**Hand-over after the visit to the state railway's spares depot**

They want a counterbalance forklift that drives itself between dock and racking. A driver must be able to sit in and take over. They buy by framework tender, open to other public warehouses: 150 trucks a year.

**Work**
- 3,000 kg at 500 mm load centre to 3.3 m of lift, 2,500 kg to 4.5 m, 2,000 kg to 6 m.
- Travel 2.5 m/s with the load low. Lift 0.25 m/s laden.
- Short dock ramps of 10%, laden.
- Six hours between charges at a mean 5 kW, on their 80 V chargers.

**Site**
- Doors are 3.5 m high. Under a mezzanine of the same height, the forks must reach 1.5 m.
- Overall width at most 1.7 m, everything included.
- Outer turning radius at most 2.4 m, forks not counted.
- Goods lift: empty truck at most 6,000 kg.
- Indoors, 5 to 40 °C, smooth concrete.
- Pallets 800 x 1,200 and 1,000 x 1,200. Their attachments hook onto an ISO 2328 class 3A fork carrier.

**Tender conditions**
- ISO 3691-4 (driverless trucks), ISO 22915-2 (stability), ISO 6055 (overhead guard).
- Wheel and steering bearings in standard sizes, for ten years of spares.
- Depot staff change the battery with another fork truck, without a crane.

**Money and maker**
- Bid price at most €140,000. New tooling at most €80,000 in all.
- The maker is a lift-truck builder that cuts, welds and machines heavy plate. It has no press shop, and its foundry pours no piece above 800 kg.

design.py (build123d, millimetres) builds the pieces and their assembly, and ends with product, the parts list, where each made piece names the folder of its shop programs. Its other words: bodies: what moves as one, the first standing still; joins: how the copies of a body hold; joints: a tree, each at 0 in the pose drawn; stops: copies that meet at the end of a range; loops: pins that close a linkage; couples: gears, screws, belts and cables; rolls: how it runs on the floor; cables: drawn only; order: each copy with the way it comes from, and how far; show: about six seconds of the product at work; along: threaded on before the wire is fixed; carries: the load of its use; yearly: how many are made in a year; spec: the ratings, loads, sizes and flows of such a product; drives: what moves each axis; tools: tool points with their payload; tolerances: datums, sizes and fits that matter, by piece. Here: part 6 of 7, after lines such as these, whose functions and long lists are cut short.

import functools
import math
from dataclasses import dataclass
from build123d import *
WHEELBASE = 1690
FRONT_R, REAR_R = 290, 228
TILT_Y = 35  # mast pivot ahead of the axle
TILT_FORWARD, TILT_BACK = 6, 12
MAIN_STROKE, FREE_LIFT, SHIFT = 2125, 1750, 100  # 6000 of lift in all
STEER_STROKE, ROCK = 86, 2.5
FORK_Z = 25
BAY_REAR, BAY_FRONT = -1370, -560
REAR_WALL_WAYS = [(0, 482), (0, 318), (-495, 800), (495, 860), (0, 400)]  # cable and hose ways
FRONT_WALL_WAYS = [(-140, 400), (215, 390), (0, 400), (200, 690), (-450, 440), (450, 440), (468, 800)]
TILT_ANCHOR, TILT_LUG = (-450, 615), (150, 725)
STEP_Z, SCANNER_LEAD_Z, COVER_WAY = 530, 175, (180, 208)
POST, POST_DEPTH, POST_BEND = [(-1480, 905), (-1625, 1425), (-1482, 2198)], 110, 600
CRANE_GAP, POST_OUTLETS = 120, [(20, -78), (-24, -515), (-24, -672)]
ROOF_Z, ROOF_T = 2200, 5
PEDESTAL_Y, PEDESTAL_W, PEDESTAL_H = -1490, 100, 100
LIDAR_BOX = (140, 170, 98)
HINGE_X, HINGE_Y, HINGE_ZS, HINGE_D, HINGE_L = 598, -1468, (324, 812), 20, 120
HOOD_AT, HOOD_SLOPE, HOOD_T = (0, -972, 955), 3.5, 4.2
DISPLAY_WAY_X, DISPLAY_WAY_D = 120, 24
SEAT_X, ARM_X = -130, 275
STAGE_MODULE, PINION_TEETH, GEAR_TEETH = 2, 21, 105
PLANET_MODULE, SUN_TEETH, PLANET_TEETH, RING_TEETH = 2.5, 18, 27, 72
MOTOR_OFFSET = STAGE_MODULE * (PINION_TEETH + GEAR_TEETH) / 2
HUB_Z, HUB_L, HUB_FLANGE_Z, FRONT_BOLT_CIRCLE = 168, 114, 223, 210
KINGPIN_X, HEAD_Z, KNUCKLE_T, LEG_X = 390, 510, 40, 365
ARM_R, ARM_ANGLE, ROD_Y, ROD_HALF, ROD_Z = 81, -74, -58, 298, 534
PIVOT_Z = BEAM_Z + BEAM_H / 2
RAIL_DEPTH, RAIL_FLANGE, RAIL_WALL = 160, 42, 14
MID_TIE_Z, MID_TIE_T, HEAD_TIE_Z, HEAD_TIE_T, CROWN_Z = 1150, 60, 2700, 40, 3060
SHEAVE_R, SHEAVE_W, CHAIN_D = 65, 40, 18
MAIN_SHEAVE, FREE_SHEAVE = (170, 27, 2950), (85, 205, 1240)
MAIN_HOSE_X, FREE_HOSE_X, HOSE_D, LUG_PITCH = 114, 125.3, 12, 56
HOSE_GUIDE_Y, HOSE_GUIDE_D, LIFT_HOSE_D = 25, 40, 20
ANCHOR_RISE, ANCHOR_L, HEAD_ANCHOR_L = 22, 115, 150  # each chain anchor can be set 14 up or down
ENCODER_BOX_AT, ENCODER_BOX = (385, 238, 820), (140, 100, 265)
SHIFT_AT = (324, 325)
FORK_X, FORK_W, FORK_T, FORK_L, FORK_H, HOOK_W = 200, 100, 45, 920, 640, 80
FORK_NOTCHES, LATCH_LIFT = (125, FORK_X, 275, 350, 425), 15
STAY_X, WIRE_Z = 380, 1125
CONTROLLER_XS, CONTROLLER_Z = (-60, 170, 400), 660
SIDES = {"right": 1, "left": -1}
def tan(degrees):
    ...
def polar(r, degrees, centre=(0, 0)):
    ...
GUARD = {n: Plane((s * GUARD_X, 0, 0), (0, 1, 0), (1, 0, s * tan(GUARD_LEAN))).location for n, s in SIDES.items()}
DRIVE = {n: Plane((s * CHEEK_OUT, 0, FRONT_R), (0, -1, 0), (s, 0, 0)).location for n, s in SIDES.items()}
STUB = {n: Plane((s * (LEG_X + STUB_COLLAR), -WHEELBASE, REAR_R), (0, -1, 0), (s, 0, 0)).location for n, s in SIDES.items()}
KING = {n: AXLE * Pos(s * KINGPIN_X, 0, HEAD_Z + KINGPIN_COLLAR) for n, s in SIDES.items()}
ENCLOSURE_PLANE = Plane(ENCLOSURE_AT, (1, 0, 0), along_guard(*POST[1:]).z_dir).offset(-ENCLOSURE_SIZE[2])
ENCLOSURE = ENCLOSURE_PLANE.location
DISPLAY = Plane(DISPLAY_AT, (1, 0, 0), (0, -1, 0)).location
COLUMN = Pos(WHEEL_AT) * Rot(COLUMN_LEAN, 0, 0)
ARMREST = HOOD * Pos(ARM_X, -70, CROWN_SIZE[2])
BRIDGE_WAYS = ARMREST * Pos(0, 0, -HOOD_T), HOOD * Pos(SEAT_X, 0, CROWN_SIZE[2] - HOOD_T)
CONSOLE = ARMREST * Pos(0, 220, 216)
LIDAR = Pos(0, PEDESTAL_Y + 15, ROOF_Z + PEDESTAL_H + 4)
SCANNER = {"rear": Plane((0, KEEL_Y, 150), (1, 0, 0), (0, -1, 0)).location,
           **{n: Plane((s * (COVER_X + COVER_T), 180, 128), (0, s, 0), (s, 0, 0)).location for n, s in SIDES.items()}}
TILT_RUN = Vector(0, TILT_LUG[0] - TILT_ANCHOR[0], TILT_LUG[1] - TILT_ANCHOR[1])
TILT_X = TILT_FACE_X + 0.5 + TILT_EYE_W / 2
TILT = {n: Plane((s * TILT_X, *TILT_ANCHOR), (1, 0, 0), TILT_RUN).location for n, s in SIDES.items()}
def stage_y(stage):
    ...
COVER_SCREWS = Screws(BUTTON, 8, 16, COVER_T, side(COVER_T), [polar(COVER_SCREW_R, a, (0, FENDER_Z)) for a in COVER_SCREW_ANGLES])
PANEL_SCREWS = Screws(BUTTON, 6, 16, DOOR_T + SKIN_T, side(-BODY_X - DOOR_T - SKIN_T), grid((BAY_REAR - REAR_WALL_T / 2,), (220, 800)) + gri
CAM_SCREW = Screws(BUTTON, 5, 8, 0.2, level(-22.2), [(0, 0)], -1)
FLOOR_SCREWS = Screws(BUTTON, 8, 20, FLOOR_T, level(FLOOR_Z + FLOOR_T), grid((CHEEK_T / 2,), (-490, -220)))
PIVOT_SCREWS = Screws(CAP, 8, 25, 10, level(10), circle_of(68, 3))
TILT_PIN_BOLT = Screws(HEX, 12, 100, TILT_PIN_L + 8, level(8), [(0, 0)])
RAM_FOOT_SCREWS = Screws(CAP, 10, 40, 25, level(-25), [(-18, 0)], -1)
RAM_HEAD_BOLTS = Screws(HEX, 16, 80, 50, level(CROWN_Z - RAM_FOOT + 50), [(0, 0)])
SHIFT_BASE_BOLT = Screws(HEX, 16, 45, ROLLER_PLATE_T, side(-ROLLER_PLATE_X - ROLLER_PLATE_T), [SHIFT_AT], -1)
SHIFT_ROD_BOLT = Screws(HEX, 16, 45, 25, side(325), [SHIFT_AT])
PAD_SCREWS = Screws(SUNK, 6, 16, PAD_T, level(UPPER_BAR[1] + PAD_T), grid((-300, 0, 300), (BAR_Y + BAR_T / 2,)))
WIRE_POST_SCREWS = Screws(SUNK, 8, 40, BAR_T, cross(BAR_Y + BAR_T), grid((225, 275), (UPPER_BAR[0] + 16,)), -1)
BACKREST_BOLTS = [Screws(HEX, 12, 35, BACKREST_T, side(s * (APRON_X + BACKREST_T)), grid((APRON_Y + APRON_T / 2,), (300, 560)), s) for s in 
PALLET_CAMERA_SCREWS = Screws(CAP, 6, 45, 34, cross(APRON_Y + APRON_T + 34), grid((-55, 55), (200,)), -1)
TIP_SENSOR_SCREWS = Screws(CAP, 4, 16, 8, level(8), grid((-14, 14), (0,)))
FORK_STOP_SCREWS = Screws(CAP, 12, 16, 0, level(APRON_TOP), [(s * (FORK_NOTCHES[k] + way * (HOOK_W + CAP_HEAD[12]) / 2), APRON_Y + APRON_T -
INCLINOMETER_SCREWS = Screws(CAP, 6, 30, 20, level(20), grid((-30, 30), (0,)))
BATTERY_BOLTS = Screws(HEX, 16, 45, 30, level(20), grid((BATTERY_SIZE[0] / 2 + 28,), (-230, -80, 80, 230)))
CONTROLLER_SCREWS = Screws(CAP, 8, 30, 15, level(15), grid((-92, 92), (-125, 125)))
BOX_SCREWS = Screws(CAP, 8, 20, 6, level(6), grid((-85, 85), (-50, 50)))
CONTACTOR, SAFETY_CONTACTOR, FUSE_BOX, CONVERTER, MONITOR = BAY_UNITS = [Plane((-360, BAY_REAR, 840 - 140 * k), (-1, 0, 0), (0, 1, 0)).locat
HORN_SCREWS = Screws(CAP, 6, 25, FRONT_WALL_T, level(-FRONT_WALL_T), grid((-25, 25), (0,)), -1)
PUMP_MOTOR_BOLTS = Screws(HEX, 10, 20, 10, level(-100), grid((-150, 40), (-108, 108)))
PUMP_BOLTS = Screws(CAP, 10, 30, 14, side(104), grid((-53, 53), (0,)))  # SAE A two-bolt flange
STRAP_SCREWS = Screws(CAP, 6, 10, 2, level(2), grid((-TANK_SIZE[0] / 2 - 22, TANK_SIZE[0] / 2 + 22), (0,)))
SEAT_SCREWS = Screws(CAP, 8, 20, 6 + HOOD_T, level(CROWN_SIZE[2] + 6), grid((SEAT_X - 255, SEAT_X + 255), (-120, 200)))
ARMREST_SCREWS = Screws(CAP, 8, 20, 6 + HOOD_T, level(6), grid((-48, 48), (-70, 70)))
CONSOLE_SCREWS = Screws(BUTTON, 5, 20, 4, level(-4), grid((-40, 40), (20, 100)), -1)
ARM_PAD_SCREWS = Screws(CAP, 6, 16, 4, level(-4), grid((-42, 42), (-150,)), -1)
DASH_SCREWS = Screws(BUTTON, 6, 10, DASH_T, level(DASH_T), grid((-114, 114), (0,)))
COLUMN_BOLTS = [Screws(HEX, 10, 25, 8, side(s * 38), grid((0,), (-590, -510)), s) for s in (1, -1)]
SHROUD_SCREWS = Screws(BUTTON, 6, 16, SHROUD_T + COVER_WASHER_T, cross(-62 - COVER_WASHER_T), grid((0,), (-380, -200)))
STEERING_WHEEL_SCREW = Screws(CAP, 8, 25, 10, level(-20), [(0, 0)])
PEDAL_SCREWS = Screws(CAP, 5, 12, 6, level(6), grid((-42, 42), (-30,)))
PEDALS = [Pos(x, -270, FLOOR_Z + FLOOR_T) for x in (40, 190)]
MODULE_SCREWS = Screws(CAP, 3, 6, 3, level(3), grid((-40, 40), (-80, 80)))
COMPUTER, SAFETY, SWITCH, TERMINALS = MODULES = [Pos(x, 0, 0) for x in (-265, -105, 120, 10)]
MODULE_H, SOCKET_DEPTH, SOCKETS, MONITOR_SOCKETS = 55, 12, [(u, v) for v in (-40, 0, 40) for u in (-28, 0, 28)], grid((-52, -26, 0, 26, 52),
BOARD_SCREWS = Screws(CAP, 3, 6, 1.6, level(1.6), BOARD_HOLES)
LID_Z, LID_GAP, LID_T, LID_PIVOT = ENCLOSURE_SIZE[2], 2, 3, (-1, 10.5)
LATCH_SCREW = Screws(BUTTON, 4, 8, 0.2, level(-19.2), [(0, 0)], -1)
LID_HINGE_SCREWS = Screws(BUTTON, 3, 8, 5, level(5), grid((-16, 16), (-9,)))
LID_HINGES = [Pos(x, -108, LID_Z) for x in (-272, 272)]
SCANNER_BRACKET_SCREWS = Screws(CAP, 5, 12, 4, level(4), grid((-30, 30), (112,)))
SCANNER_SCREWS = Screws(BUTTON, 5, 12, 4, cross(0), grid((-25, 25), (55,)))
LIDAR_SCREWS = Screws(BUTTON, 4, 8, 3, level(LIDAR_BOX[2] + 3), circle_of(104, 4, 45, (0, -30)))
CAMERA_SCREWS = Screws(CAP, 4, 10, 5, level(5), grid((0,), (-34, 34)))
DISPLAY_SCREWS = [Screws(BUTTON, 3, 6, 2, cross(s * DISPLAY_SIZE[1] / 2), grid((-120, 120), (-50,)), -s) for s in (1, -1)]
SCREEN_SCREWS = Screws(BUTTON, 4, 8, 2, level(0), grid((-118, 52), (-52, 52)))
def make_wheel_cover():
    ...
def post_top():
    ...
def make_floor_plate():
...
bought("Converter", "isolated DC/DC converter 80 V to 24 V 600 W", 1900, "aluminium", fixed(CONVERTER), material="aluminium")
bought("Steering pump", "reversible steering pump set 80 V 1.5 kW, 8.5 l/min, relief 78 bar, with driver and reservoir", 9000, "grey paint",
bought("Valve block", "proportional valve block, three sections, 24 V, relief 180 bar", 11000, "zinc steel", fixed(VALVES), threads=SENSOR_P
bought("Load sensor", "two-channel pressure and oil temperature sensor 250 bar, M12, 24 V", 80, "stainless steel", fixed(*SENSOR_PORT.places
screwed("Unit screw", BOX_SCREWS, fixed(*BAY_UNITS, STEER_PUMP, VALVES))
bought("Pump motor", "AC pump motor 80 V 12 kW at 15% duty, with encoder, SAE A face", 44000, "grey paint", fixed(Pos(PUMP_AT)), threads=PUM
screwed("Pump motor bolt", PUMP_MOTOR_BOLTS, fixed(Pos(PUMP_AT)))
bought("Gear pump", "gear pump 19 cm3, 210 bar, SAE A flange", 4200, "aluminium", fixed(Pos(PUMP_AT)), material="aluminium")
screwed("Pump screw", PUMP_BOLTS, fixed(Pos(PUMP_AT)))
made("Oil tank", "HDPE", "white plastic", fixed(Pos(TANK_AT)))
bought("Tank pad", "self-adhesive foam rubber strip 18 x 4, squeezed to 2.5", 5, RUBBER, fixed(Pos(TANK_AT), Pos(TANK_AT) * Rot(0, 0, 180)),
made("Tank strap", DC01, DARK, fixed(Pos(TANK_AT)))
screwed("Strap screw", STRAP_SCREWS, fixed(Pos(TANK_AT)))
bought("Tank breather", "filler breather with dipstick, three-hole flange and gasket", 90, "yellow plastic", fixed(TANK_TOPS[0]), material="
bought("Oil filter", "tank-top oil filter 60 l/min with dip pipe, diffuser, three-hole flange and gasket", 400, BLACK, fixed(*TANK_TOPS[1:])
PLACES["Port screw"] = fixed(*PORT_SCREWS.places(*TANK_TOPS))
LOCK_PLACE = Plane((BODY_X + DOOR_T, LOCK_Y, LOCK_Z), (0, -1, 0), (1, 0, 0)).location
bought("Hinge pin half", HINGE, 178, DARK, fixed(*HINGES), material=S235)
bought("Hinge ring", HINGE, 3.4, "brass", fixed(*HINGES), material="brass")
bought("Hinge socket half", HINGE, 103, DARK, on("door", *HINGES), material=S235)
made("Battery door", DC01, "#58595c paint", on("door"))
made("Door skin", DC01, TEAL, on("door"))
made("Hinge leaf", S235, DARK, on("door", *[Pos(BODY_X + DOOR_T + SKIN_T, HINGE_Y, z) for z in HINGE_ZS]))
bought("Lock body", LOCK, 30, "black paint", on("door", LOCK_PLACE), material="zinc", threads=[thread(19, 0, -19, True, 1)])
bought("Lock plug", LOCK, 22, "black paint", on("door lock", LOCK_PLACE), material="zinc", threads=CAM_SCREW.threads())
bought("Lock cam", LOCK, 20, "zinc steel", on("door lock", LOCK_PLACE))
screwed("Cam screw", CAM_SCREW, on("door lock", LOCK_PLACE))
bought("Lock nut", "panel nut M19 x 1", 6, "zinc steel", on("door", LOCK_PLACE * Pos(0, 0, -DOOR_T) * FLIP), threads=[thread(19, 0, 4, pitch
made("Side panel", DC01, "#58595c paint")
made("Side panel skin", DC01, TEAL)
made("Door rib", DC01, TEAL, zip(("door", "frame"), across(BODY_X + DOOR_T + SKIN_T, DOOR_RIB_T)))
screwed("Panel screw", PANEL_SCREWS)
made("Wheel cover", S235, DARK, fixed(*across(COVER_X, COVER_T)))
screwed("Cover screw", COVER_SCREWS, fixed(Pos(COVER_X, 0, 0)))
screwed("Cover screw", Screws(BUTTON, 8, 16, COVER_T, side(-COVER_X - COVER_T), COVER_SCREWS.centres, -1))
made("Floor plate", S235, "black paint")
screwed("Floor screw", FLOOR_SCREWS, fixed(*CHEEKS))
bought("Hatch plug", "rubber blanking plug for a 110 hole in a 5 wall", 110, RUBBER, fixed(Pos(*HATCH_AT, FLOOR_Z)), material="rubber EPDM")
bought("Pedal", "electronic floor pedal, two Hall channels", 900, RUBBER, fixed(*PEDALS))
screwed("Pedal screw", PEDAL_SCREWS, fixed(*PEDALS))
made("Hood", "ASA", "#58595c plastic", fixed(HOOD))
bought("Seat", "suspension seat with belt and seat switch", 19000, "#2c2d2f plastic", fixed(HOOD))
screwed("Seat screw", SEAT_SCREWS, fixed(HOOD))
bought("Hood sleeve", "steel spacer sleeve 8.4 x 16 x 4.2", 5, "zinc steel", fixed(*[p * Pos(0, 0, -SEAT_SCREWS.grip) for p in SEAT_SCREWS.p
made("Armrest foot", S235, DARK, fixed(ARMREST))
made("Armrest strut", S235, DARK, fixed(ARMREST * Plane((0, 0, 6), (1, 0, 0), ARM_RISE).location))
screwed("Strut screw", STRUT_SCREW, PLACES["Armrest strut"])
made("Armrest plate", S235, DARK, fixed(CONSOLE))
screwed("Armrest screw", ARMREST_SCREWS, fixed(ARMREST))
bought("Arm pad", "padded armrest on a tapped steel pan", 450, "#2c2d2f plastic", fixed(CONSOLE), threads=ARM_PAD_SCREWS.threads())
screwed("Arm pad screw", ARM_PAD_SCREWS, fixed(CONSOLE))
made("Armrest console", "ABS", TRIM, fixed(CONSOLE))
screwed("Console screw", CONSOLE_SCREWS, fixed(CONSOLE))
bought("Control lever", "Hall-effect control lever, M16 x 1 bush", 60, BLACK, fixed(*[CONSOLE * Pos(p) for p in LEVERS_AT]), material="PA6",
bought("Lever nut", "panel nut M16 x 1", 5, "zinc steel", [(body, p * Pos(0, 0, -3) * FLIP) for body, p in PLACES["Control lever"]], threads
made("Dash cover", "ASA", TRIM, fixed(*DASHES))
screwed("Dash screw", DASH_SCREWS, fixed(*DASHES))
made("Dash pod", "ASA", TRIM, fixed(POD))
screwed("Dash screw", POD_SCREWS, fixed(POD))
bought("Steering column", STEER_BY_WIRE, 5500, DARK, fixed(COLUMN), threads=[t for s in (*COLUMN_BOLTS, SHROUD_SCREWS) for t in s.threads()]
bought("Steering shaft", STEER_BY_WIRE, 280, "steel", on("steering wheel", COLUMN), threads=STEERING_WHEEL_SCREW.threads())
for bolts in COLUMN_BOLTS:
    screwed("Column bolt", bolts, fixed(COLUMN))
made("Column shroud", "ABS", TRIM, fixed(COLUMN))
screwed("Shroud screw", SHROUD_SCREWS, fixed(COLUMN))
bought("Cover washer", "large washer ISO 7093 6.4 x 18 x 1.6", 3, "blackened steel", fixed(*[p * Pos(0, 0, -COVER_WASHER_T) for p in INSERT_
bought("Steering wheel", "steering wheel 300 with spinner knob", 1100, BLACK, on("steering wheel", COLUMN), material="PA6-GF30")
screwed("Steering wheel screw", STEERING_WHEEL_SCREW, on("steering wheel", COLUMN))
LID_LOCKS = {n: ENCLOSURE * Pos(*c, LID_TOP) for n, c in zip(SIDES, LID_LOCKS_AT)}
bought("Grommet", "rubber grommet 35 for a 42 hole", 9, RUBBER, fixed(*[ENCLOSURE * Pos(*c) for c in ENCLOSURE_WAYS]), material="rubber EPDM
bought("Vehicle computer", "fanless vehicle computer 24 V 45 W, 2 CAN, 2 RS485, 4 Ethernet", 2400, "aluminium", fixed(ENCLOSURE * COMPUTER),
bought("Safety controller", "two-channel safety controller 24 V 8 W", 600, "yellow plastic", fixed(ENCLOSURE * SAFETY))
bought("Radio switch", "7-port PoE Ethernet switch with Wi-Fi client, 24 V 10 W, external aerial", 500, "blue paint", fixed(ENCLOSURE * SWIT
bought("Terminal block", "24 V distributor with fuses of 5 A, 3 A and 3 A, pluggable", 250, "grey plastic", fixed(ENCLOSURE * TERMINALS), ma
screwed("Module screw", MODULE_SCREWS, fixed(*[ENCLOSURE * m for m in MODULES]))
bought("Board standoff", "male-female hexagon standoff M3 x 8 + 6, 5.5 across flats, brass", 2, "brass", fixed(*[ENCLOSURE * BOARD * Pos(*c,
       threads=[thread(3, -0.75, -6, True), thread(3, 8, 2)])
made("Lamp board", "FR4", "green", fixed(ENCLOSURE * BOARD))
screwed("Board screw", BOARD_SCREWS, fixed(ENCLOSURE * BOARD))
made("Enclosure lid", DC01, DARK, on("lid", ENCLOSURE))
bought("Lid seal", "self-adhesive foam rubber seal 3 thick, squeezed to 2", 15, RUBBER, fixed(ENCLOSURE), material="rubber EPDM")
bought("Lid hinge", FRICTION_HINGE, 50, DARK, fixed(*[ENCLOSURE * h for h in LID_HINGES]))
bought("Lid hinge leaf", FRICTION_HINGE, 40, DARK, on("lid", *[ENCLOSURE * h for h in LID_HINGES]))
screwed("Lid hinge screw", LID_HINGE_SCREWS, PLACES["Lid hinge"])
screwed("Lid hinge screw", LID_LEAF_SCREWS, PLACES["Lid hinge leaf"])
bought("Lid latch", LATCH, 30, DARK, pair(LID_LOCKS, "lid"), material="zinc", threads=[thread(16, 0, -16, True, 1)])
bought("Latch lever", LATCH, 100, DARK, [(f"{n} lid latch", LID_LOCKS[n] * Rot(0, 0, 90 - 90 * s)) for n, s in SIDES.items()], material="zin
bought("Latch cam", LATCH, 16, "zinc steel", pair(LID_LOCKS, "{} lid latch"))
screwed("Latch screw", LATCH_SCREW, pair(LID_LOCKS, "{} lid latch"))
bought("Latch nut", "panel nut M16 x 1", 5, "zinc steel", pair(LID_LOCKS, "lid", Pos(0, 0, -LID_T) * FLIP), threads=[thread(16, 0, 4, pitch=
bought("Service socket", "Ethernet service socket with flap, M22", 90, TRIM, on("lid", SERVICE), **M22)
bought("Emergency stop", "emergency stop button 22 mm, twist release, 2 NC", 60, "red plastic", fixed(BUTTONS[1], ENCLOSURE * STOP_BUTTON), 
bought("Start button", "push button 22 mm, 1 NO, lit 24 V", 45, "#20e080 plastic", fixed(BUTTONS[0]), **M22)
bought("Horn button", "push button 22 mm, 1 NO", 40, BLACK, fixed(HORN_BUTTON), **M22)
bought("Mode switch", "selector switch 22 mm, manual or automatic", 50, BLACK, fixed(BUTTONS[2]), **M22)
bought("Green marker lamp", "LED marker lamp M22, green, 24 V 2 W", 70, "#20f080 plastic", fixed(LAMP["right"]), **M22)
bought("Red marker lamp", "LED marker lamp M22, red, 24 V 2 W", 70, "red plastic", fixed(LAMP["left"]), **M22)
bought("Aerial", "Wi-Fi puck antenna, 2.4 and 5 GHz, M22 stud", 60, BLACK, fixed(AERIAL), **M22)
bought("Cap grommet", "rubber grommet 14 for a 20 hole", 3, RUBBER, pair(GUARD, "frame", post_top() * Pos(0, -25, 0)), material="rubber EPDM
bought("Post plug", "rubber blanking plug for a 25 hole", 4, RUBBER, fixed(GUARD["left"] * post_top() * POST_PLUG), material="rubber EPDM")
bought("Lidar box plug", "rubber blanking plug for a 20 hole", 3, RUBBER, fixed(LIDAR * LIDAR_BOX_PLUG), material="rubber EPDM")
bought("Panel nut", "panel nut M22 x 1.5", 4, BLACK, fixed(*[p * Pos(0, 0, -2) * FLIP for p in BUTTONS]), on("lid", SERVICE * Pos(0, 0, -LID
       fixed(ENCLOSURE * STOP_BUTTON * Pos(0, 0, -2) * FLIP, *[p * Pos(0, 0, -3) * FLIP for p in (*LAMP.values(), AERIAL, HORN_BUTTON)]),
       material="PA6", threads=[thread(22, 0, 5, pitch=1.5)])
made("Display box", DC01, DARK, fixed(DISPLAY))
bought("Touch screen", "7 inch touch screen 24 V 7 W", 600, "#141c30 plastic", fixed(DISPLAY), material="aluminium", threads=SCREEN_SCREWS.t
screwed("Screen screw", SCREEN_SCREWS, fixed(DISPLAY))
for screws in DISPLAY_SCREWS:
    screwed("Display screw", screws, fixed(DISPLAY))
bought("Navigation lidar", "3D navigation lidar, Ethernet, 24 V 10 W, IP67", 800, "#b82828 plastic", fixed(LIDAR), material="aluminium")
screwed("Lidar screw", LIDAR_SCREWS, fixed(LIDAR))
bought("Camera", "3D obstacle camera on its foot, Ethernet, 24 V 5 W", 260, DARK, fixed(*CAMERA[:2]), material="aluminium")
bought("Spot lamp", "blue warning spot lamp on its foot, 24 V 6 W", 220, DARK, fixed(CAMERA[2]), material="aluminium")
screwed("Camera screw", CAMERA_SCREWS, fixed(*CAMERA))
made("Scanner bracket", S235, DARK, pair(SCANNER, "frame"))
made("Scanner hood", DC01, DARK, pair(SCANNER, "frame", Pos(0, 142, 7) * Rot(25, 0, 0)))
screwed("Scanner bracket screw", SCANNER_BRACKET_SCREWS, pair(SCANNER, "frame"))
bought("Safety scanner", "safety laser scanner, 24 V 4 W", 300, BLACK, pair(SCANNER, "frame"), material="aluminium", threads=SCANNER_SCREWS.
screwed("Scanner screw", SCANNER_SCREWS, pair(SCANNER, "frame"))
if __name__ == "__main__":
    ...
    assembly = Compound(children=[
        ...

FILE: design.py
        *copies("Tilt encoder", make_tilt_encoder()),  # Tilt encoder
        *copies("Inclinometer screw", screw(INCLINOMETER_SCREWS)),  # Inclinometer screw
        *copies("Mast pivot bush", make_mast_pivot_bush()),  # Mast pivot bush
        *copies("Mast pivot pin", make_mast_pivot_pin()),  # Mast pivot pin
        *copies("Pivot screw", screw(PIVOT_SCREWS)),  # Pivot screw
        *copies("Tilt cylinder", make_tilt_cylinder()),  # Tilt cylinder
        *copies("Tilt rod", make_tilt_rod()),  # Tilt rod
        *copies("Anchor pin", make_anchor_pin()),  # Anchor pin
        *copies("Anchor circlip", make_sheave_circlip()),  # Anchor circlip
        *copies("Tilt pin", make_tilt_pin()),  # Tilt pin
        *copies("Tilt pin bolt", screw(TILT_PIN_BOLT)),  # Tilt pin bolt
        *copies("Main lift cylinder", make_main_lift_cylinder()),  # Main lift cylinder
        *copies("Main lift rod", make_main_lift_rod()),  # Main lift rod
        *copies("Ram foot screw", screw(RAM_FOOT_SCREWS)),  # Ram foot screw
        *copies("Ram clamp", make_ram_clamp()),  # Ram clamp
        *copies("Ram clamp nut", make_ram_clamp_nut()),  # Ram clamp nut
        *copies("Ram head bolt", screw(RAM_HEAD_BOLTS)),  # Ram head bolt
        *copies("Right middle rail", make_right_middle_rail()),  # Right middle rail
        *copies("Left middle rail", make_left_middle_rail()),  # Left middle rail
        *copies("Right inner rail", make_right_inner_rail()),  # Right inner rail
        *copies("Left inner rail", make_left_inner_rail()),  # Left inner rail
        *copies("Rail track", make_rail_track()),  # Rail track
        *copies("Middle foot tie", make_middle_foot_tie()),  # Middle foot tie
        *copies("Middle crown", make_middle_crown()),  # Middle crown
        *copies("Sheave lug", make_sheave_lug()),  # Sheave lug
        *copies("Inner foot tie", make_inner_foot_tie()),  # Inner foot tie
        *copies("Inner middle tie", make_inner_middle_tie()),  # Inner middle tie
        *copies("Inner tie web", make_inner_tie_web()),  # Inner tie web
        *copies("Inner head tie", make_inner_head_tie()),  # Inner head tie
        *copies("Carriage stop", make_carriage_stop()),  # Carriage stop
        *copies("Head roller", make_head_roller()),  # Head roller
        *copies("Load roller", make_load_roller()),  # Load roller
        *copies("Roller stub", make_roller_stub()),  # Roller stub
        *copies("Thrust pad", make_thrust_pad()),  # Thrust pad
        *copies("Free lift cylinder", make_free_lift_cylinder()),  # Free lift cylinder
        *copies("Free lift rod", make_free_lift_rod()),  # Free lift rod
        *copies("Free ram screw", screw(FREE_RAM_SCREW)),  # Free ram screw
        *copies("Chain sheave", make_chain_sheave()),  # Chain sheave
        *copies("Hose sheave", make_hose_sheave()),  # Hose sheave
        *copies("Sheave bush", make_sheave_bush()),  # Sheave bush
        *copies("Sheave pin", make_sheave_pin()),  # Sheave pin
        *copies("Crosshead pin", make_crosshead_pin()),  # Crosshead pin
        *copies("Sheave circlip", make_sheave_circlip()),  # Sheave circlip
        *copies("Chain anchor", make_chain_anchor()),  # Chain anchor
        *copies("Head anchor", make_head_anchor()),  # Head anchor
        *copies("Anchor jam nut", make_anchor_jam_nut()),  # Anchor jam nut
        *copies("Anchor nut", make_anchor_nut()),  # Anchor nut
        *copies("Right roller plate", make_right_roller_plate()),  # Right roller plate
        *copies("Left roller plate", make_left_roller_plate()),  # Left roller plate
        *copies("Lower carriage bar", make_lower_carriage_bar()),  # Lower carriage bar
        *copies("Upper carriage bar", make_upper_carriage_bar()),  # Upper carriage bar
        *copies("Chain lug", make_chain_lug()),  # Chain lug
        *copies("Wire post", make_wire_post()),  # Wire post
        *copies("Wire post screw", screw(WIRE_POST_SCREWS)),  # Wire post screw
        *copies("Wire arm", make_wire_arm()),  # Wire arm
        *copies("Slide pad", make_slide_pad()),  # Slide pad
        *copies("Pad screw", screw(PAD_SCREWS)),  # Pad screw
        *copies("Upper wear strip", make_upper_wear_strip()),  # Upper wear strip
        *copies("Lower wear strip", make_lower_wear_strip()),  # Lower wear strip
        *copies("Shift cylinder", make_shift_cylinder()),  # Shift cylinder
        *copies("Shift rod", make_shift_rod()),  # Shift rod
        *copies("Shift base bolt", screw(SHIFT_BASE_BOLT)),  # Shift base bolt
        *copies("Shift rod bolt", screw(SHIFT_ROD_BOLT)),  # Shift rod bolt
        *copies("Fork apron", make_fork_apron()),  # Fork apron
        *copies("Shifter hook", make_shifter_hook()),  # Shifter hook
        *copies("Shifter lug", make_shifter_lug()),  # Shifter lug
        *copies("Fork", make_fork()),  # Fork
        *copies("Fork latch", make_fork_latch()),  # Fork latch
        *copies("Fork latch pin", make_fork_latch_pin()),  # Fork latch pin
        *copies("Fork stop screw", screw(FORK_STOP_SCREWS)),  # Fork stop screw
        *copies("Fork tip sensor", make_fork_tip_sensor()),  # Fork tip sensor
        *copies("Tip sensor screw", screw(TIP_SENSOR_SCREWS)),  # Tip sensor screw
        *copies("Pallet camera", make_pallet_camera()),  # Pallet camera
        *copies("Pallet camera screw", screw(PALLET_CAMERA_SCREWS)),  # Pallet camera screw
        *copies("Backrest hoop", make_backrest_hoop()),  # Backrest hoop
        *copies("Backrest rail", make_backrest_rail()),  # Backrest rail
        *copies("Backrest upright", make_backrest_upright()),  # Backrest upright
        *copies("Backrest stay", make_backrest_stay()),  # Backrest stay
        *copies("Backrest bolt", screw(BACKREST_BOLTS[0])),  # Backrest bolt
        *copies("Battery", make_battery()),  # Battery
        *copies("Battery bolt", screw(BATTERY_BOLTS)),  # Battery bolt
        *copies("Motor controller", make_motor_controller()),  # Motor controller
        *copies("Controller screw", screw(CONTROLLER_SCREWS)),  # Controller screw
        *copies("Main contactor", make_main_contactor()),  # Main contactor
        *copies("Safety contactor", make_main_contactor()),  # Safety contactor
        *copies("Motion monitor", make_motion_monitor()),  # Motion monitor
        *copies("Horn", make_horn()),  # Horn
        *copies("Horn screw", screw(HORN_SCREWS)),  # Horn screw
        *copies("Fuse box", make_fuse_box()),  # Fuse box
        *copies("Converter", make_converter()),  # Converter
        *copies("Steering pump", make_steering_pump()),  # Steering pump
        *copies("Valve block", make_valve_block()),  # Valve block
        *copies("Load sensor", make_load_sensor()),  # Load sensor
        *copies("Unit screw", screw(BOX_SCREWS)),  # Unit screw
        *copies("Pump motor", make_pump_motor()),  # Pump motor
        *copies("Pump motor bolt", screw(PUMP_MOTOR_BOLTS)),  # Pump motor bolt
        *copies("Gear pump", make_gear_pump()),  # Gear pump
        *copies("Pump screw", screw(PUMP_BOLTS)),  # Pump screw
        *copies("Oil tank", make_oil_tank()),  # Oil tank
        *copies("Tank pad", make_tank_pad()),  # Tank pad
        *copies("Tank strap", make_tank_strap()),  # Tank strap
        *copies("Strap screw", screw(STRAP_SCREWS)),  # Strap screw
        *copies("Tank breather", make_tank_breather()),  # Tank breather
        *copies("Oil filter", make_oil_filter()),  # Oil filter
        *copies("Port screw", make_port_screw()),  # Port screw
        *copies("Hinge pin half", make_hinge_pin_half()),  # Hinge pin half
        *copies("Hinge ring", make_hinge_ring()),  # Hinge ring
        *copies("Hinge socket half", make_hinge_socket_half()),  # Hinge socket half
        *copies("Battery door", make_battery_door()),  # Battery door
        *copies("Door skin", make_door_skin()),  # Door skin
        *copies("Hinge leaf", make_hinge_leaf()),  # Hinge leaf
        *copies("Lock body", make_lock_body()),  # Lock body
        *copies("Lock plug", make_lock_plug()),  # Lock plug
        *copies("Lock cam", make_lock_cam()),  # Lock cam
        *copies("Cam screw", screw(CAM_SCREW)),  # Cam screw
        *copies("Lock nut", make_lock_nut()),  # Lock nut
        *copies("Side panel", make_side_panel()),  # Side panel
        *copies("Side panel skin", make_side_panel_skin()),  # Side panel skin
        *copies("Door rib", make_door_rib()),  # Door rib

        *copies("Panel screw", screw(PANEL_SCREWS)),  # Panel screw
        *copies("Wheel cover", make_wheel_cover()),  # Wheel cover
        *copies("Cover screw", screw(COVER_SCREWS)),  # Cover screw
        *copies("Floor plate", make_floor_plate()),  # Floor plate
        *copies("Floor screw", screw(FLOOR_SCREWS)),  # Floor screw
        *copies("Hatch plug", make_hatch_plug()),  # Hatch plug
        *copies("Pedal", make_pedal()),  # Pedal
        *copies("Pedal screw", screw(PEDAL_SCREWS)),  # Pedal screw
        *copies("Hood", make_hood()),  # Hood
        *copies("Seat", make_seat()),  # Seat
        *copies("Seat screw", screw(SEAT_SCREWS)),  # Seat screw
        *copies("Hood sleeve", make_hood_sleeve()),  # Hood sleeve
        *copies("Armrest foot", make_armrest_foot()),  # Armrest foot
        *copies("Armrest strut", make_armrest_strut()),  # Armrest strut
        *copies("Strut screw", screw(STRUT_SCREW)),  # Strut screw
        *copies("Armrest plate", make_armrest_plate()),  # Armrest plate
        *copies("Armrest screw", screw(ARMREST_SCREWS)),  # Armrest screw
        *copies("Arm pad", make_arm_pad()),  # Arm pad
        *copies("Arm pad screw", screw(ARM_PAD_SCREWS)),  # Arm pad screw
        *copies("Armrest console", make_armrest_console()),  # Armrest console
        *copies("Console screw", screw(CONSOLE_SCREWS)),  # Console screw
        *copies("Control lever", make_control_lever()),  # Control lever
        *copies("Lever nut", make_latch_nut()),  # Lever nut
        *copies("Dash cover", make_dash_cover()),  # Dash cover
        *copies("Dash screw", screw(DASH_SCREWS)),  # Dash screw
        *copies("Dash pod", make_dash_pod()),  # Dash pod
        *copies("Steering column", make_steering_column()),  # Steering column
        *copies("Steering shaft", make_steering_shaft()),  # Steering shaft
        *copies("Column bolt", screw(COLUMN_BOLTS[0])),  # Column bolt
        *copies("Column shroud", make_column_shroud()),  # Column shroud
        *copies("Shroud screw", screw(SHROUD_SCREWS)),  # Shroud screw
        *copies("Cover washer", make_cover_washer()),  # Cover washer
        *copies("Steering wheel", make_steering_wheel()),  # Steering wheel
        *copies("Steering wheel screw", screw(STEERING_WHEEL_SCREW)),  # Steering wheel screw
        *copies("Grommet", make_grommet()),  # Grommet
        *copies("Vehicle computer", make_vehicle_computer()),  # Vehicle computer
        *copies("Safety controller", make_safety_controller()),  # Safety controller
        *copies("Radio switch", make_radio_switch()),  # Radio switch
        *copies("Terminal block", make_terminal_block()),  # Terminal block
        *copies("Module screw", screw(MODULE_SCREWS)),  # Module screw
        *copies("Board standoff", make_board_standoff()),  # Board standoff
        *copies("Lamp board", make_lamp_board()),  # Lamp board
        *copies("Board screw", screw(BOARD_SCREWS)),  # Board screw
        *copies("Enclosure lid", make_enclosure_lid()),  # Enclosure lid
        *copies("Lid seal", make_lid_seal()),  # Lid seal
        *copies("Lid hinge", make_lid_hinge()),  # Lid hinge
        *copies("Lid hinge leaf", make_lid_hinge_leaf()),  # Lid hinge leaf
        *copies("Lid hinge screw", screw(LID_HINGE_SCREWS)),  # Lid hinge screw
        *copies("Lid latch", make_lid_latch()),  # Lid latch
        *copies("Latch lever", make_latch_lever()),  # Latch lever
        *copies("Latch cam", make_latch_cam()),  # Latch cam
        *copies("Latch screw", screw(LATCH_SCREW)),  # Latch screw
        *copies("Latch nut", make_latch_nut()),  # Latch nut
        *copies("Service socket", make_service_socket()),  # Service socket
        *copies("Emergency stop", make_emergency_stop()),  # Emergency stop
        *copies("Start button", make_push_button()),  # Start button
        *copies("Horn button", make_push_button()),  # Horn button
        *copies("Mode switch", make_mode_switch()),  # Mode switch
        *copies("Green marker lamp", make_marker_lamp()),  # Green marker lamp
        *copies("Red marker lamp", make_marker_lamp()),  # Red marker lamp
        *copies("Aerial", make_aerial()),  # Aerial
        *copies("Cap grommet", make_cap_grommet()),  # Cap grommet
        *copies("Post plug", make_post_plug()),  # Post plug
        *copies("Lidar box plug", make_lidar_box_plug()),  # Lidar box plug
        *copies("Panel nut", make_panel_nut()),  # Panel nut
        *copies("Display box", make_display_box()),  # Display box
        *copies("Touch screen", make_touch_screen()),  # Touch screen
        *copies("Screen screw", screw(SCREEN_SCREWS)),  # Screen screw
        *copies("Display screw", screw(DISPLAY_SCREWS[0])),  # Display screw
        *copies("Navigation lidar", make_navigation_lidar()),  # Navigation lidar
        *copies("Lidar screw", screw(LIDAR_SCREWS)),  # Lidar screw
        *copies("Camera", make_camera()),  # Camera
        *copies("Spot lamp", make_spot_lamp()),  # Spot lamp
        *copies("Camera screw", screw(CAMERA_SCREWS)),  # Camera screw
        *copies("Scanner bracket", make_scanner_bracket()),  # Scanner bracket
        *copies("Scanner hood", make_scanner_hood()),  # Scanner hood
        *copies("Scanner bracket screw", screw(SCANNER_BRACKET_SCREWS)),  # Scanner bracket screw
        *copies("Safety scanner", make_safety_scanner()),  # Safety scanner
        *copies("Scanner screw", screw(SCANNER_SCREWS)),  # Scanner screw
    ])

# ---- Joins, joints, cables and the order of assembly
def named(name, s=0, body=None):
    """The copies of a piece, or of a right and left pair: all, or those on one side or of one body."""
    if f"Right {name.lower()}" in PLACES:
        return [copy for hand in SIDES for copy in named(f"{hand} {name}".capitalize(), s, body)]
    if name not in PLACES:
        return [name]
    return [f"{name}-{k + 1}" for k, (b, p) in enumerate(PLACES[name]) if s * p.position.X >= 0 and body in (None, b)]


def place_of(copy):
    name, _, k = copy.rpartition("-")
    return PLACES[name][int(k) - 1]


def joined(how, *chains):
    """Each chain joins its first piece to the others, where they share a body; if that body has several copies of the first, each joins only the nearest."""
    out = []
    for first, *others in chains:
        for other in others:
            for copy in named(first):
                body, place = place_of(copy)
                mates = [m for m in named(other) if place_of(m)[0] == body]
                if len(named(first, body=body)) > 1 and mates:
                    mates = [min(mates, key=lambda m: (place_of(m)[1].position - place.position).length)]
                out += [[copy, m, how] for m in mates]
    return out


JOINS = [
    # MAG fillet welds; the door's and the side panel's skins are plug welded
    *joined("weld", ("Battery rail", "Bay floor"), ("Battery sill", "Bay floor"), ("Rear bulkhead", "Bay floor"), ("Front bulkhead", "Bay floor"), ("Cheek", "Front bulkhead", "Belly plate", "Axle tie-1", "Axle tie-2"), ("Hose stirrup", "Axle tie-2"),
            ("Bay wall", "Bay floor", "Rear bulkhead", "Front bulkhead", "Battery stop"), ("Bay portal", "Bay floor", "Rear bulkhead", "Front bulkhead"), ("Battery guide", "Bay floor"), ("Tilt anchor", "Cheek"),
            ("Low slab-1", "Tail plate", "Rear bulkhead"), ("Low slab-2", "Low slab-1", "Rear bulkhead"), ("Step wall", "Front bulkhead", "Step tread-2", "Left footwell side"),
            ("Tank shelf", "Cheek-2", "Shelf bracket"), ("Shelf bracket", "Front bulkhead"), ("Tail plate", "Rear bulkhead", "Tow plate"), ("Tail rib", "Low slab-2", "Rear bulkhead"),
            ("Rock stop", "Tail plate"), ("Weight slab-1", "Tail plate"), ("Weight slab-2", "Weight slab-1", "Weight slab-3"),
            ("Fender", "Cheek", "Fender flange", "Fender strip"), ("Step side", "Front bulkhead", "Fender", "Step tread"), ("Step tread", "Cheek"), ("Hinge lug", "Rear bulkhead", "Hinge pin half"),
            ("Seat bridge", "Rear bulkhead", "Front bulkhead"), ("Post gusset", "Rear bulkhead", "Guard post"), ("Post cap", "Guard post"),
            ("Right footwell side", "Front bulkhead", "Fender-1", "Guard pillar-1"), ("Left footwell side", "Fender-2", "Guard pillar-2"), ("Cowl plate", "Guard pillar", "Column bracket"),
            ("Right roof rail", "Right guard post", "Roof slat-2", "Roof slat-3", "Roof slat-4"), ("Left roof rail", "Left guard post", "Guard pillar-2", "Roof slat-2", "Roof slat-3", "Roof slat-4"),
            ("Guard post", "Roof slat-1", "Rear panel", "Enclosure back"), ("Guard pillar", "Roof slat-5", "Roof slat-6", "Roof header"), ("Roof plate", "Roof slat-1", "Roof slat-2", "Lidar pedestal", "Lamp bracket"),
            ("Grab handle", "Guard pillar-2"), ("Enclosure top", "Enclosure back", "Enclosure bezel"), ("Enclosure bottom", "Enclosure back", "Enclosure bezel"),
            ("Lidar base", "Lidar pedestal", "Lidar box"), ("Lidar deck", "Lidar box"), ("Display bracket", "Guard pillar-1", "Display post"), ("Display leaf", "Display post", "Display rod"), ("Display rod", "Display back"),
            ("Front rim", "Front wheel disc", "Front rim flange"), ("Rear rim", "Rear wheel disc", "Rear rim flange"),
            ("Steer beam", "Kingpin boss"), ("Knuckle head", "Kingpin", "Knuckle leg"), ("Steering arm", "Kingpin"), ("Stub axle", "Knuckle leg"),
            ("Roller stub", "Outer rail", "Middle rail", "Inner rail"), *[(f"{n} roller plate".capitalize(), *named("Roller stub", s, "carriage")) for n, s in SIDES.items()],
            ("Head rib", "Outer head tie", "Head tube"), ("Head brace", "Right head plate"), ("Ram bracket", "Outer rail"),
            ("Rail rib", "Outer rail", "Mast hanger", "Outer middle tie"), ("Inner tie web", "Inner foot tie", "Inner middle tie"),
            ("Outer rail", "Mast hanger", "Outer middle tie", "Head plate", "Head guard plate", "Tilt lug"), ("Mast hanger", "Outer foot tie", "Ram shelf"), ("Head plate", "Outer head tie", "Head tube"),
            ("Encoder box", "Right outer rail", "Encoder box floor"), ("Right middle rail", "Rail track-1", "Middle foot tie", "Middle crown"), ("Left middle rail", "Rail track-2", "Middle foot tie", "Middle crown"),
            ("Sheave lug", "Middle crown"), ("Carriage stop", "Inner rail"), ("Right inner rail", "Rail track-3", "Inner foot tie", "Inner middle tie", "Inner head tie"), ("Left inner rail", "Rail track-4", "Inner foot tie", "Inner middle tie", "Inner head tie"),
            ("Lower carriage bar", "Right roller plate", "Left roller plate", "Chain lug"), ("Upper carriage bar", "Right roller plate", "Left roller plate"), ("Fork apron", "Shifter hook", "Shifter lug"),
            ("Backrest hoop", "Backrest rail", "Backrest upright", "Backrest stay"), ("Backrest rail", "Backrest upright", "Backrest stay"), ("Wire post", "Wire arm"),
            ("Door skin", "Battery door", "Hinge leaf", "Door rib"), ("Hinge leaf", "Hinge socket half"), ("Side panel skin", "Side panel", "Door rib"), ("Armrest strut", "Armrest foot", "Armrest plate"), ("Scanner hood", "Scanner bracket")),
    # The pinions and stage gears are keyed and go on hot.
    *joined("press", ("Motor pinion", "Traction rotor"), ("Brake disc", "Traction rotor"), ("Sun shaft", "Stage gear", "Plate bearing inner", "Case bearing inner"), ("Plate bearing outer", "Motor plate"),
            ("Case bearing outer", "Gear case"), ("Case dowel", "Motor plate"), ("Ring dowel", "Gear case"), ("Planet needle bearing", "Planet gear"), ("Planet pin", "Planet carrier"),
            ("Drive bearing cone", "Drive spindle"), ("Kingpin bearing cone", "Kingpin"), ("Hub bearing cone", "Stub axle"),
            ("Drive bearing cup", "Drive hub"), ("Drive hub seal", "Drive hub"), ("Front tyre", "Front rim"), ("Rear tyre", "Rear rim"), ("Trunnion bush", "Trunnion block"),
            ("Kingpin bearing cup", "Kingpin boss"), ("Kingpin seal", "Kingpin boss"), ("Hub bearing cup", "Rear hub"), ("Rear hub seal", "Rear hub"), ("Grease cap", "Rear hub"), ("Kingpin cap", "Kingpin boss-1"),
            ("Steering angle encoder", "Kingpin boss-2"), ("Link bush", "Steering arm"), ("Axle pivot pin", "Steer beam"), ("Unit dowel", "Cheek"), ("Mast pivot bush", "Cheek"),
            ("Sheave bush", "Chain sheave"), ("Load roller", "Roller stub"), ("Head roller", "Roller stub"), ("Thrust pad", "Roller stub")),
    *joined("glue", ("Tail insert", "Right tail light", "Left tail light"), ("Tank pad", "Tank shelf"), ("Lid seal", "Enclosure bezel"),
            ("Upper wear strip", "Upper carriage bar"), ("Lower wear strip", "Lower carriage bar")),
]

X, Y, Z = [1, 0, 0], [0, 1, 0], [0, 0, 1]


def joint(name, kind, base, at, axis, span=None, moves=None, **more):
    at = at.position if isinstance(at, Location) else at
    return {"name": name, "type": kind, "on": base, "moves": moves or name, "at": list(at), "axis": list(axis), **({"range": list(span)} if span else {}), **more}


JOINTS = [
    joint("tilt", "hinge", "frame", (0, TILT_Y, FRONT_R), X, (-TILT_FORWARD, TILT_BACK), "outer mast", after={"free lift": 300}),
    joint("main lift", "slide", "outer mast", (0, stage_y(1), 1500), Z, (0, MAIN_STROKE), "middle mast"),
    joint("inner lift", "slide", "middle mast", (0, stage_y(2), 1500), Z, (0, MAIN_STROKE), "inner mast"),
    joint("free lift", "slide", "inner mast", (0, stage_y(2) + RAIL_DEPTH / 2, 500), Z, (-FORK_Z, FREE_LIFT), "carriage"),
    joint("crosshead", "slide", "inner mast", FREE_RAM, Z, (-FORK_Z / 2, FREE_LIFT / 2)),
    joint("side shift", "slide", "carriage", (0, *SHIFT_AT), X, (-SHIFT, SHIFT), "fork apron"),
    *[joint(name, "hinge", "middle mast" if "main" in name else "crosshead", place, X) for name, place in {**SHEAVES, **HOSE_SHEAVES}.items()],
    joint("axle rock", "hinge", "frame", (0, -WHEELBASE, PIVOT_Z), Y, (-ROCK, ROCK), "steer axle", holds_by="load"),
    joint("steer", "slide", "steer axle", (0, ROD_Y - WHEELBASE, ROD_Z), X, (-STEER_STROKE, STEER_STROKE), "steering rod"),
    joint("steering wheel", "hinge", "frame", COLUMN, Plane(COLUMN).z_dir),  # it steers by wire
    joint("door", "hinge", "frame", (HINGE_X, HINGE_Y, HINGE_ZS[0]), [0, 0, -1], (0, 170), after={"door lock": 90}),
    joint("lid", "hinge", "frame", ENCLOSURE * LID_HINGES[0] * Pos(0, *LID_PIVOT), X, (0, 170), after={f"{n} lid latch": 90 for n in SIDES}, holds_by=["Lid hinge-1", "Lid hinge leaf-1"]),
    joint("door lock", "hinge", "door", LOCK_PLACE, [-1, 0, 0], (0, 90), holds_by=["Lock body-1", "Lock plug-1"]),
]
COUPLES = [
    {"follows": "inner lift", "drive": "main lift", "ratio": 1, "cable": True},
    {"follows": "crosshead", "drive": "free lift", "ratio": 0.5, "cable": True},
]
LOOPS = []
FORK_TRAVEL = FORK_NOTCHES[0] - FORK_X, FORK_NOTCHES[-1] - FORK_X
for k, (n, s) in enumerate(SIDES.items(), 1):
    JOINTS += [
        joint(f"{n} drive wheel", "hinge", "frame", DRIVE[n] * Pos(0, 0, HUB_FLANGE_Z), X),
        joint(f"{n} sun", "hinge", "frame", DRIVE[n] * Pos(0, 0, SUN_KEY_Z), X),
        joint(f"{n} rotor", "hinge", "frame", DRIVE[n] * MOTOR, X),
        *[joint(f"{n} planet {j + 1}", "hinge", f"{n} drive wheel", DRIVE[n] * p * Pos(0, 0, 18), X) for j, p in enumerate(ORBITS)],
        joint(f"{n} knuckle", "hinge", "steer axle", KING[n], Z, sorted((-67 * s, 91 * s))),
        joint(f"{n} link", "hinge", "steering rod", ROD_PINS[n], Z),
        joint(f"{n} rear wheel", "hinge", f"{n} knuckle", STUB[n] * Pos(0, 0, 70), X),
        joint(f"{n} tilt cylinder", "hinge", "frame", TILT[n], X),
        joint(f"{n} tilt rod", "slide", f"{n} tilt cylinder", TILT[n] * Pos(0, 0, 230), TILT_RUN.normalized(), (-TILT_IN, TILT_OUT)),
        joint(f"{n} fork", "slide", "fork apron", place_of(f"Fork latch-{k}")[1], (s, 0, 0), FORK_TRAVEL, after={f"{n} fork latch": LATCH_LIFT}, holds_by=[f"Fork latch pin-{k}", "Fork apron-1"]),
        joint(f"{n} fork latch", "slide", f"{n} fork", place_of(f"Fork latch-{k}")[1], Z, (0, LATCH_LIFT), holds_by=[f"Fork latch-{k}", f"Fork latch pin-{k}"]),
        joint(f"{n} lid latch", "hinge", "lid", LID_LOCKS[n], -s * ENCLOSURE_PLANE.z_dir, (0, 90), holds_by=[f"Lid latch-{k}", f"Latch lever-{k}"]),
    ]
    LOOPS += [{"between": [f"{n} link", f"{n} knuckle"], "at": list(ARM_PINS[n].position), "axis": Z},
              {"between": [f"{n} tilt rod", "outer mast"], "at": [s * TILT_X, *TILT_LUG], "axis": X}]
    COUPLES += [
        {"follows": f"{n} sun", "drive": f"{n} drive wheel", "ratio": 1 + RING_TEETH / SUN_TEETH, "between": [f"Sun shaft-{k}", named("Planet gear", s)[0]], "planet": True},
        *[{"follows": f"{n} planet {j + 1}", "drive": f"{n} drive wheel", "ratio": -RING_TEETH / PLANET_TEETH, "between": [planet, f"Ring gear-{k}"], "planet": True} for j, planet in enumerate(named("Planet gear", s))],
        {"follows": f"{n} rotor", "drive": f"{n} sun", "ratio": -GEAR_TEETH / PINION_TEETH, "between": [f"Motor pinion-{k}", f"Stage gear-{k}"]},
    ]


def chain(kind, carrier, at, s):
    # A BL644 leaf chain from its rear anchor over the sheave to its front anchor, drawn as a round cable
    (rear, z0, _), (front, z1, _) = CHAIN_ENDS[kind]
    x, y, z = s * at[0], *at[1:]
    wrap = [[carrier, [x, *polar(SHEAVE_R + 0.3, a, (y, z))], [0, *polar(1, a - 90)]] for a in (180, 135, 90, 45, 0)]
    return {"d": CHAIN_D, "finish": "blackened steel", "through": [[rear, [x, y - SHEAVE_R, z0 + ANCHOR_RISE + 40], Z], *wrap, [front, [x, y + SHEAVE_R, z1 + ANCHOR_RISE + 40], [0, 0, -1]]]}


def lead(d, *route, finish=RUBBER):
    """A cable or hose through corners, each rounded. A name in the route is the body that carries the corners after it."""
    body, bodies, points = "frame", [], []
    for item in route:
        if isinstance(item, str):
            body = item
        else:
            bodies.append(body)
            points.append(item.position if isinstance(item, Location) else Vector(item))
    runs = [b - a for a, b in zip(points, points[1:])]
    turns = [0, *[tan(a.get_angle(b) / 2) for a, b in zip(runs, runs[1:])], 0]
    room = [0.98 * run.length / max(a + b, 0.001) for run, a, b in zip(runs, turns, turns[1:])]
    stops = [(bodies[0], points[0], runs[0])]
    for k in range(1, len(runs)):
        setback = turns[k] * min(6 * d, room[k - 1], room[k])
        stops += [(bodies[k], points[k] + run.normalized() * way * setback, run) for way, run in ((-1, runs[k - 1]), (1, runs[k]))][setback < 1:]
    stops.append((bodies[-1], points[-1], runs[-1]))
    return {"d": d, "finish": finish, "through": [[b, list(p), list(run.normalized())] for b, p, run in stops]}


def local(frame, *points):
    return [frame * Pos(p) for p in points]


def forward(x, way, du=0, dv=0, z=960):
    """From behind the battery over its top, and through a way in the front bulkhead."""
    u, v = FRONT_WALL_WAYS[way]
    return (x, -1225, z), (u + du, -625, z), (u + du, -625, v + dv), (u + du, -500, v + dv)


def in_post(n, outlet, dy=0, dz=0):
    """Outside an outlet of a guard post, and inside the post."""
    y, z = POST_OUTLETS[outlet]
    return local(GUARD[n] * post_top(), (SIDES[n] * 90, y + dy, z + dz), (-SIDES[n] * 12, y + dy, z + dz))


def from_enclosure(socket, n, outlet, du=0, dv=0):
    """From a socket in the enclosure through a grommet into the post; du and dv keep the leads side by side."""
    x, y = ENCLOSURE_WAYS[(SIDES[n] > 0) + 2 * (outlet == 1)]
    return *local(ENCLOSURE, socket, (*socket[:2], 88 + du), (x + du, y + dv, 88 + du), (x + du, y + dv, -36)), in_post(n, outlet, du, dv)[1]


def down_post(n, dy=0):
    """Down a post, out of its foot and through the rear bulkhead."""
    x, z = REAR_WALL_WAYS[2 + (SIDES[n] > 0)]
    return *local(GUARD[n], (POST[1][0] + 5 + dy, POST[1][1], 0), (POST[0][0] + dy, POST[0][1], 0)), (x, -1468 + dy, z + dy), (x, -1325, z + dy)


def up_post(n, shift=0):
    return in_post(n, 0, shift)[::-1]


def socket(module, k):
    return module.position.X + SOCKETS[k][0], SOCKETS[k][1], MODULE_H - SOCKET_DEPTH


def patch(a, b, z):
    """A lead between two sockets in the enclosure."""
    return lead(5, *local(ENCLOSURE, a, (*a[:2], z), (*b[:2], z), b))


def monitor(k):
    """A socket of the motion monitor, and the room before it."""
    return local(MONITOR, *[(*MONITOR_SOCKETS[k], z) for z in (MODULE_H - SOCKET_DEPTH, 112 + 2 * k)])


def signal(controller, k):
    """A pin group of a motor controller's socket, and the room before it."""
    return [(CONTROLLER_XS[controller] + 12 * k, y, CONTROLLER_Z - 80) for y in (BAY_REAR + 100, -1225)]


def stud(controller, k, z):
    """A power terminal (2 and 1: battery plus and minus; 0 to -2: the phases), and a point above it."""
    return [(CONTROLLER_XS[controller] + 36 * k, BAY_REAR + 93, v) for v in (CONTROLLER_Z + 89, z)]


def over(carrier, x, at, d):
    """Over a hose sheave, from the rear."""
    r = (SHEAVE_R + (d - HOSE_D) / 2 + 0.4) / math.cos(math.radians(15))
    return carrier, *[(x, *polar(r, a, at[1:])) for a in range(165, 0, -30)]


def up_mast(x, d):
    rear, front = (MAIN_SHEAVE[1] + s * (SHEAVE_R + (d - HOSE_D) / 2) for s in (-1, 1))
    return (x, -150, 430), "outer mast", (x, HOSE_GUIDE_Y, 430), (x, HOSE_GUIDE_Y, MID_TIE_Z + 200), (x, rear, HEAD_TIE_Z), *over("middle mast", x, MAIN_SHEAVE, d), "inner mast", (x, front, 600)


def to_carriage(x, d):
    """Up the mast, through a loop on the inner mast and over the crosshead."""
    u, rear, front = x + math.copysign(FREE_HOSE_X - MAIN_HOSE_X, x), FREE_SHEAVE[1] - SHEAVE_R, FREE_SHEAVE[1] + SHEAVE_R
    return *up_mast(x, d), (x, 85, 420), (u, 175, 420), (u, rear, 700), (u, rear, 1000), *over("crosshead", u, FREE_SHEAVE, d), "carriage", (u, front, 300)


ORANGE = "#e06010 plastic"
# Plugs, lugs and cable ties are not drawn
CABLES = [
    *[chain(kind, carrier, at, s) for kind, carrier, at in (("main", "middle mast", MAIN_SHEAVE), ("free", "crosshead", FREE_SHEAVE)) for s in (1, -1)],
    lead(1.5, "outer mast", Pos(ENCODER_BOX_AT) * Pos(0, 0, 215), "carriage", (*ENCODER_BOX_AT[:2], WIRE_Z), finish="steel"),  # draw wire
    # 80 V: from the battery's plug through both contactors to the fuse box, a fused pair to each controller, three phases to each motor
    lead(21, (556, -1167, 865), (556, -1232, 865), (300, -1232, 865), (100, -1240, 960), (-395, -1291, 960), (-395, -1291, 882), finish=ORANGE),
    *[lead(21, (-360, -1335, z), (-360, -1335, z - 30), finish=ORANGE) for z in (785, 645)],
    lead(21, (556, -1167, 830), (556, -1232, 830), (-310, -1232, 830), (-310, -1232, 560), (-310, -1310, 560)),
    *[lead(13, (-290, y, 585 - 22 * c), (-245 + 18 * c, y, 585 - 22 * c), (-245 + 18 * c, y, z), *stud(c, k, z)[::-1], finish=colour)
      for c in range(3) for k, y, z, colour in ((1, -1326, 812 + 30 * c, RUBBER), (2, -1348, 827 + 30 * c, ORANGE))],
    *[lead(10, *stud(c, k - 1, 930), *forward(CONTROLLER_XS[c] + 36 * (k - 1), c, 13 * k, -8, 930)[1:], (s * 185 + 28 * k, -290, 385), (s * 185 + 28 * k, -290, FRONT_R), (s * 185 + 28 * k, -229, FRONT_R), finish=ORANGE)
      for c, s in enumerate((-1, 1)) for k in (-1, 0, 1)],
    *[lead(10, *stud(2, k - 1, 945), *forward(0, 2, 13 * k, 10, 945)[1:], (22 * k + 30, -420, 410), (22 * k + 30, -420, 367), finish=ORANGE) for k in (-1, 0, 1)],
    # Fuse box: the feed from ahead of the contactors, two-core leads to and from the converter, to the steering pump and to the motion monitor
    lead(8, (-430, -1345, 865), (-462, -1345, 865), (-462, -1345, 595), (-430, -1345, 595), finish=ORANGE),
    *[lead(8, (x, -1340, 505), (x, -1340, 480)) for x in (-390, -330)],
    lead(10, (-290, -1335, 518), (-200, -1335, 518), (-200, -1300, 350), (30, -1300, 350), (30, -1300, 295)),
    lead(6, *monitor(9), (-462, -1290, 360), (-462, -1335, 530), (-430, -1335, 530)),
    # Motion monitor: coil and mirror contact of each contactor; torque off, coil supply and encoder of each controller; steering pump's enable; steering angle
    *[lead(5, *monitor(k), (x, -1280, 370), (x, -1320, z), (-430, -1320, z)) for k, x, z in ((7, -472, 825), (5, -478, 700))],
    *[lead(6, *monitor(k), (-240, -1235, 380 + 8 * c), (CONTROLLER_XS[c] - 36, -1225, 380 + 8 * c), *signal(c, -3)[::-1]) for c, k in enumerate((3, 1, 0))],
    lead(5, *monitor(2), (-200, -1240, 330), (30, -1245, 330), (30, -1245, 295)),
    lead(5, *monitor(4), (-240, -1240, 482), (0, -1240, 482), (0, -1560, 482), "steer axle", (-30, -1625, 500), (-150, -1625, 540), (-150, -1625, 688), (-255, -1625, 688), (-255, -WHEELBASE, 688), (80 - KINGPIN_X, -WHEELBASE, 688)),
    # CAN between the controllers, to the steering pump and to the battery; seat switch, horn
    *[lead(5, *signal(c, 3), *signal(c + 1, -1)[::-1]) for c in (0, 1)],
    lead(5, *signal(0, 0), (-60, -1225, 335), (100, -1250, 335), (100, -1250, 295)),
    lead(5, *signal(0, 1), (-48, -1225, 795), (556, -1225, 795), (556, -1167, 795)),
    lead(4, *signal(0, 2), (-36, -1225, 1020), *local(BRIDGE_WAYS[1], (0, 0, -90), (0, 0, HOOD_T))),
    lead(5, *signal(0, -1), *forward(CONTROLLER_XS[0] - 12, 4, 12, 10, 985), (-410, -470, 400), (-410, -512, 370), (-410, -512, 336)),
    # Brakes, motor encoders, valves, load sensor
    *[lead(7, *signal(c, -2), *forward(CONTROLLER_XS[c] - 24, c, 0, 14), (s * 190, -300, 408), (s * 85, -MOTOR_OFFSET, 408), (s * 85, -MOTOR_OFFSET, FRONT_R + 82.5)) for c, s in enumerate((-1, 1))],
    lead(6, *signal(2, -2), *forward(CONTROLLER_XS[2] - 24, 2, 0, -10, 970), (-90, -420, 390), (-90, -420, 355)),
    lead(8, *signal(2, 3), *forward(CONTROLLER_XS[2] + 36, 3, 14, -10), (214, -500, 620)),
    lead(5, *monitor(6), (-270, -1215, 400), *forward(-270, 3, 0, -2, 990)[:3], (200, -530, 688), (247, -500, 705), (247, -500, 665)),
    # Between the enclosure and the bay: 24 V, safety bus, CAN trunk
    lead(8, *from_enclosure(socket(TERMINALS, 0), "left", 2, 4, 5), *down_post("left", -9), (-495, -1325, 562), (-430, -1335, 562)),
    lead(7, *from_enclosure(socket(SAFETY, 3), "left", 2, -4, 5), *down_post("left"), (-495, -1280, 330), *monitor(8)[::-1]),
    lead(7, *from_enclosure(socket(COMPUTER, 2), "right", 2, 5, 5), *down_post("right", -9), (515, -1260, 760), (515, -1225, 580), *signal(2, 2)[::-1]),
    # Safety scanners; the side leads pass over the battery, and are clipped flat to the wheel covers
    *[lead(5, *from_enclosure(socket(SAFETY, 1 + s), n, 2, -4, -5), *down_post(n, 9), (s * 500, -1280, 950), *forward(0, 4 + (s > 0), z=950)[1:], (s * 485, -450, 400), (s * 485, -450, SCANNER_LEAD_Z),
           (s * 485, -302, SCANNER_LEAD_Z), (s * 640, -302, SCANNER_LEAD_Z), (s * 640, 110, SCANNER_LEAD_Z), *local(SCANNER[n], (3 * s, 81, -10), (3 * s, 81, 24), (3 * s, 34, 24))) for n, s in SIDES.items()],
    lead(5, *from_enclosure(socket(SAFETY, 1), "right", 2, 4, -5), *down_post("right", 16), (522, -1270, 780), (522, -1270, 318), (0, -1335, 318), (0, -1700, 318), (0, -1700, 235),
         *local(SCANNER["rear"], (0, 85, 24), (0, 34, 24))),
    # Driver's place
    lead(6, *signal(1, 0), *forward(CONTROLLER_XS[1], 3, -14, 10, 975), (200, -280, 700), (SEAT_X, -225, 700), *local(COLUMN, (0, 0, -700), (0, 0, -615))),
    *[lead(5, *signal(1, k + 1), *forward(CONTROLLER_XS[1] + 12 * k + 12, 3, 8 * k - 4, 18, 975), (200 + 8 * k, -290, 708), (102 + 16 * k, -180, 708), (102 + 16 * k, -180, 790), *local(pedal, (0, 90, 30), (0, 30, 30)))
      for k, pedal in enumerate(PEDALS)],
    lead(6, *signal(2, 0), (CONTROLLER_XS[2], -1225, 1000), *local(ARMREST, (0, 0, -110), (0, 0, 8)), *local(CONSOLE, (0, 0, -6), (0, 0, 18), (-20, 57, 18), (-20, 57, 44))),
    *[lead(3, *local(CONSOLE, (x / 10 - 20, 64, 44), (x / 10 - 20, 64, 18), (x / 2, 140, 3), (x, y - 20, 3), (x, y - 4, z - 14))) for x, y, z in LEVERS_AT[:2]],
    lead(3, *local(CONSOLE, (-15, 60, 44), (-15, 60, 24), (HORN_BUTTON_AT[0] - 11, 60, 24))),
    # Display: Ethernet from the switch to the screen; twelve cores from the safety controller to the stop button, and on to start button and mode switch
    *[lead(d, *from_enclosure(start, "right", 2, du, dv), *down_post("right"), (470, -1280, 950), *forward(470, 6, k, z=950)[1:], (480 + k, -175, 800), (470 + k, -250, 1100), (470 + k, -290, 1200), (468 + k, -415, 1480),
           (468 + k, -470, 1565), (468 + k, -690, 1565), *local(DISPLAY, (DISPLAY_WAY_X + k, 0, -120), *end))
      for d, start, du, dv, k, end in ((6, socket(SWITCH, 2), 0, 0, -4, [(116, 0, -52), (95, -20, -52), (20, -25, -55), (20, -25, -32)]), (7, socket(SAFETY, 5), -4, 6, 4, [(124, 0, -66), (110, 2, -45)]))],
    *[lead(4, *local(DISPLAY, (x, DISPLAY_BUTTONS[1][1] + s * 11, -36), (x, y - s * 11, -36))) for (x, y), s in zip(DISPLAY_BUTTONS[::2], (1, -1))],
    # Roof: lidar, cameras, lamps
    lead(7, *from_enclosure(socket(SWITCH, 6), "left", 1, 0, 6), *up_post("left", 5), (0, PEDESTAL_Y + 20, 2115), (0, PEDESTAL_Y + 20, ROOF_Z + 20), *local(LIDAR, (0, -30, 50), (0, -30, LIDAR_BOX[2]))),
    lead(5, *from_enclosure(socket(SWITCH, 8), "right", 1, 0, 6), *up_post("right", 5), (345, -1160, 2135), (280, -1150, 2135), (280, -1150, 2225), (345, -1150, 2225), (345, -1119, 2225)),
    *[lead(5, *from_enclosure(start, "left", 1, x / 8, -5), *up_post("left", -5), (x, -1575, 2125), (x, -1575, ROOF_Z + z - 8)) for start, (x, z) in zip((socket(SWITCH, 7), (240, 25, 22)), ((-24, 43), (24, 60)))],
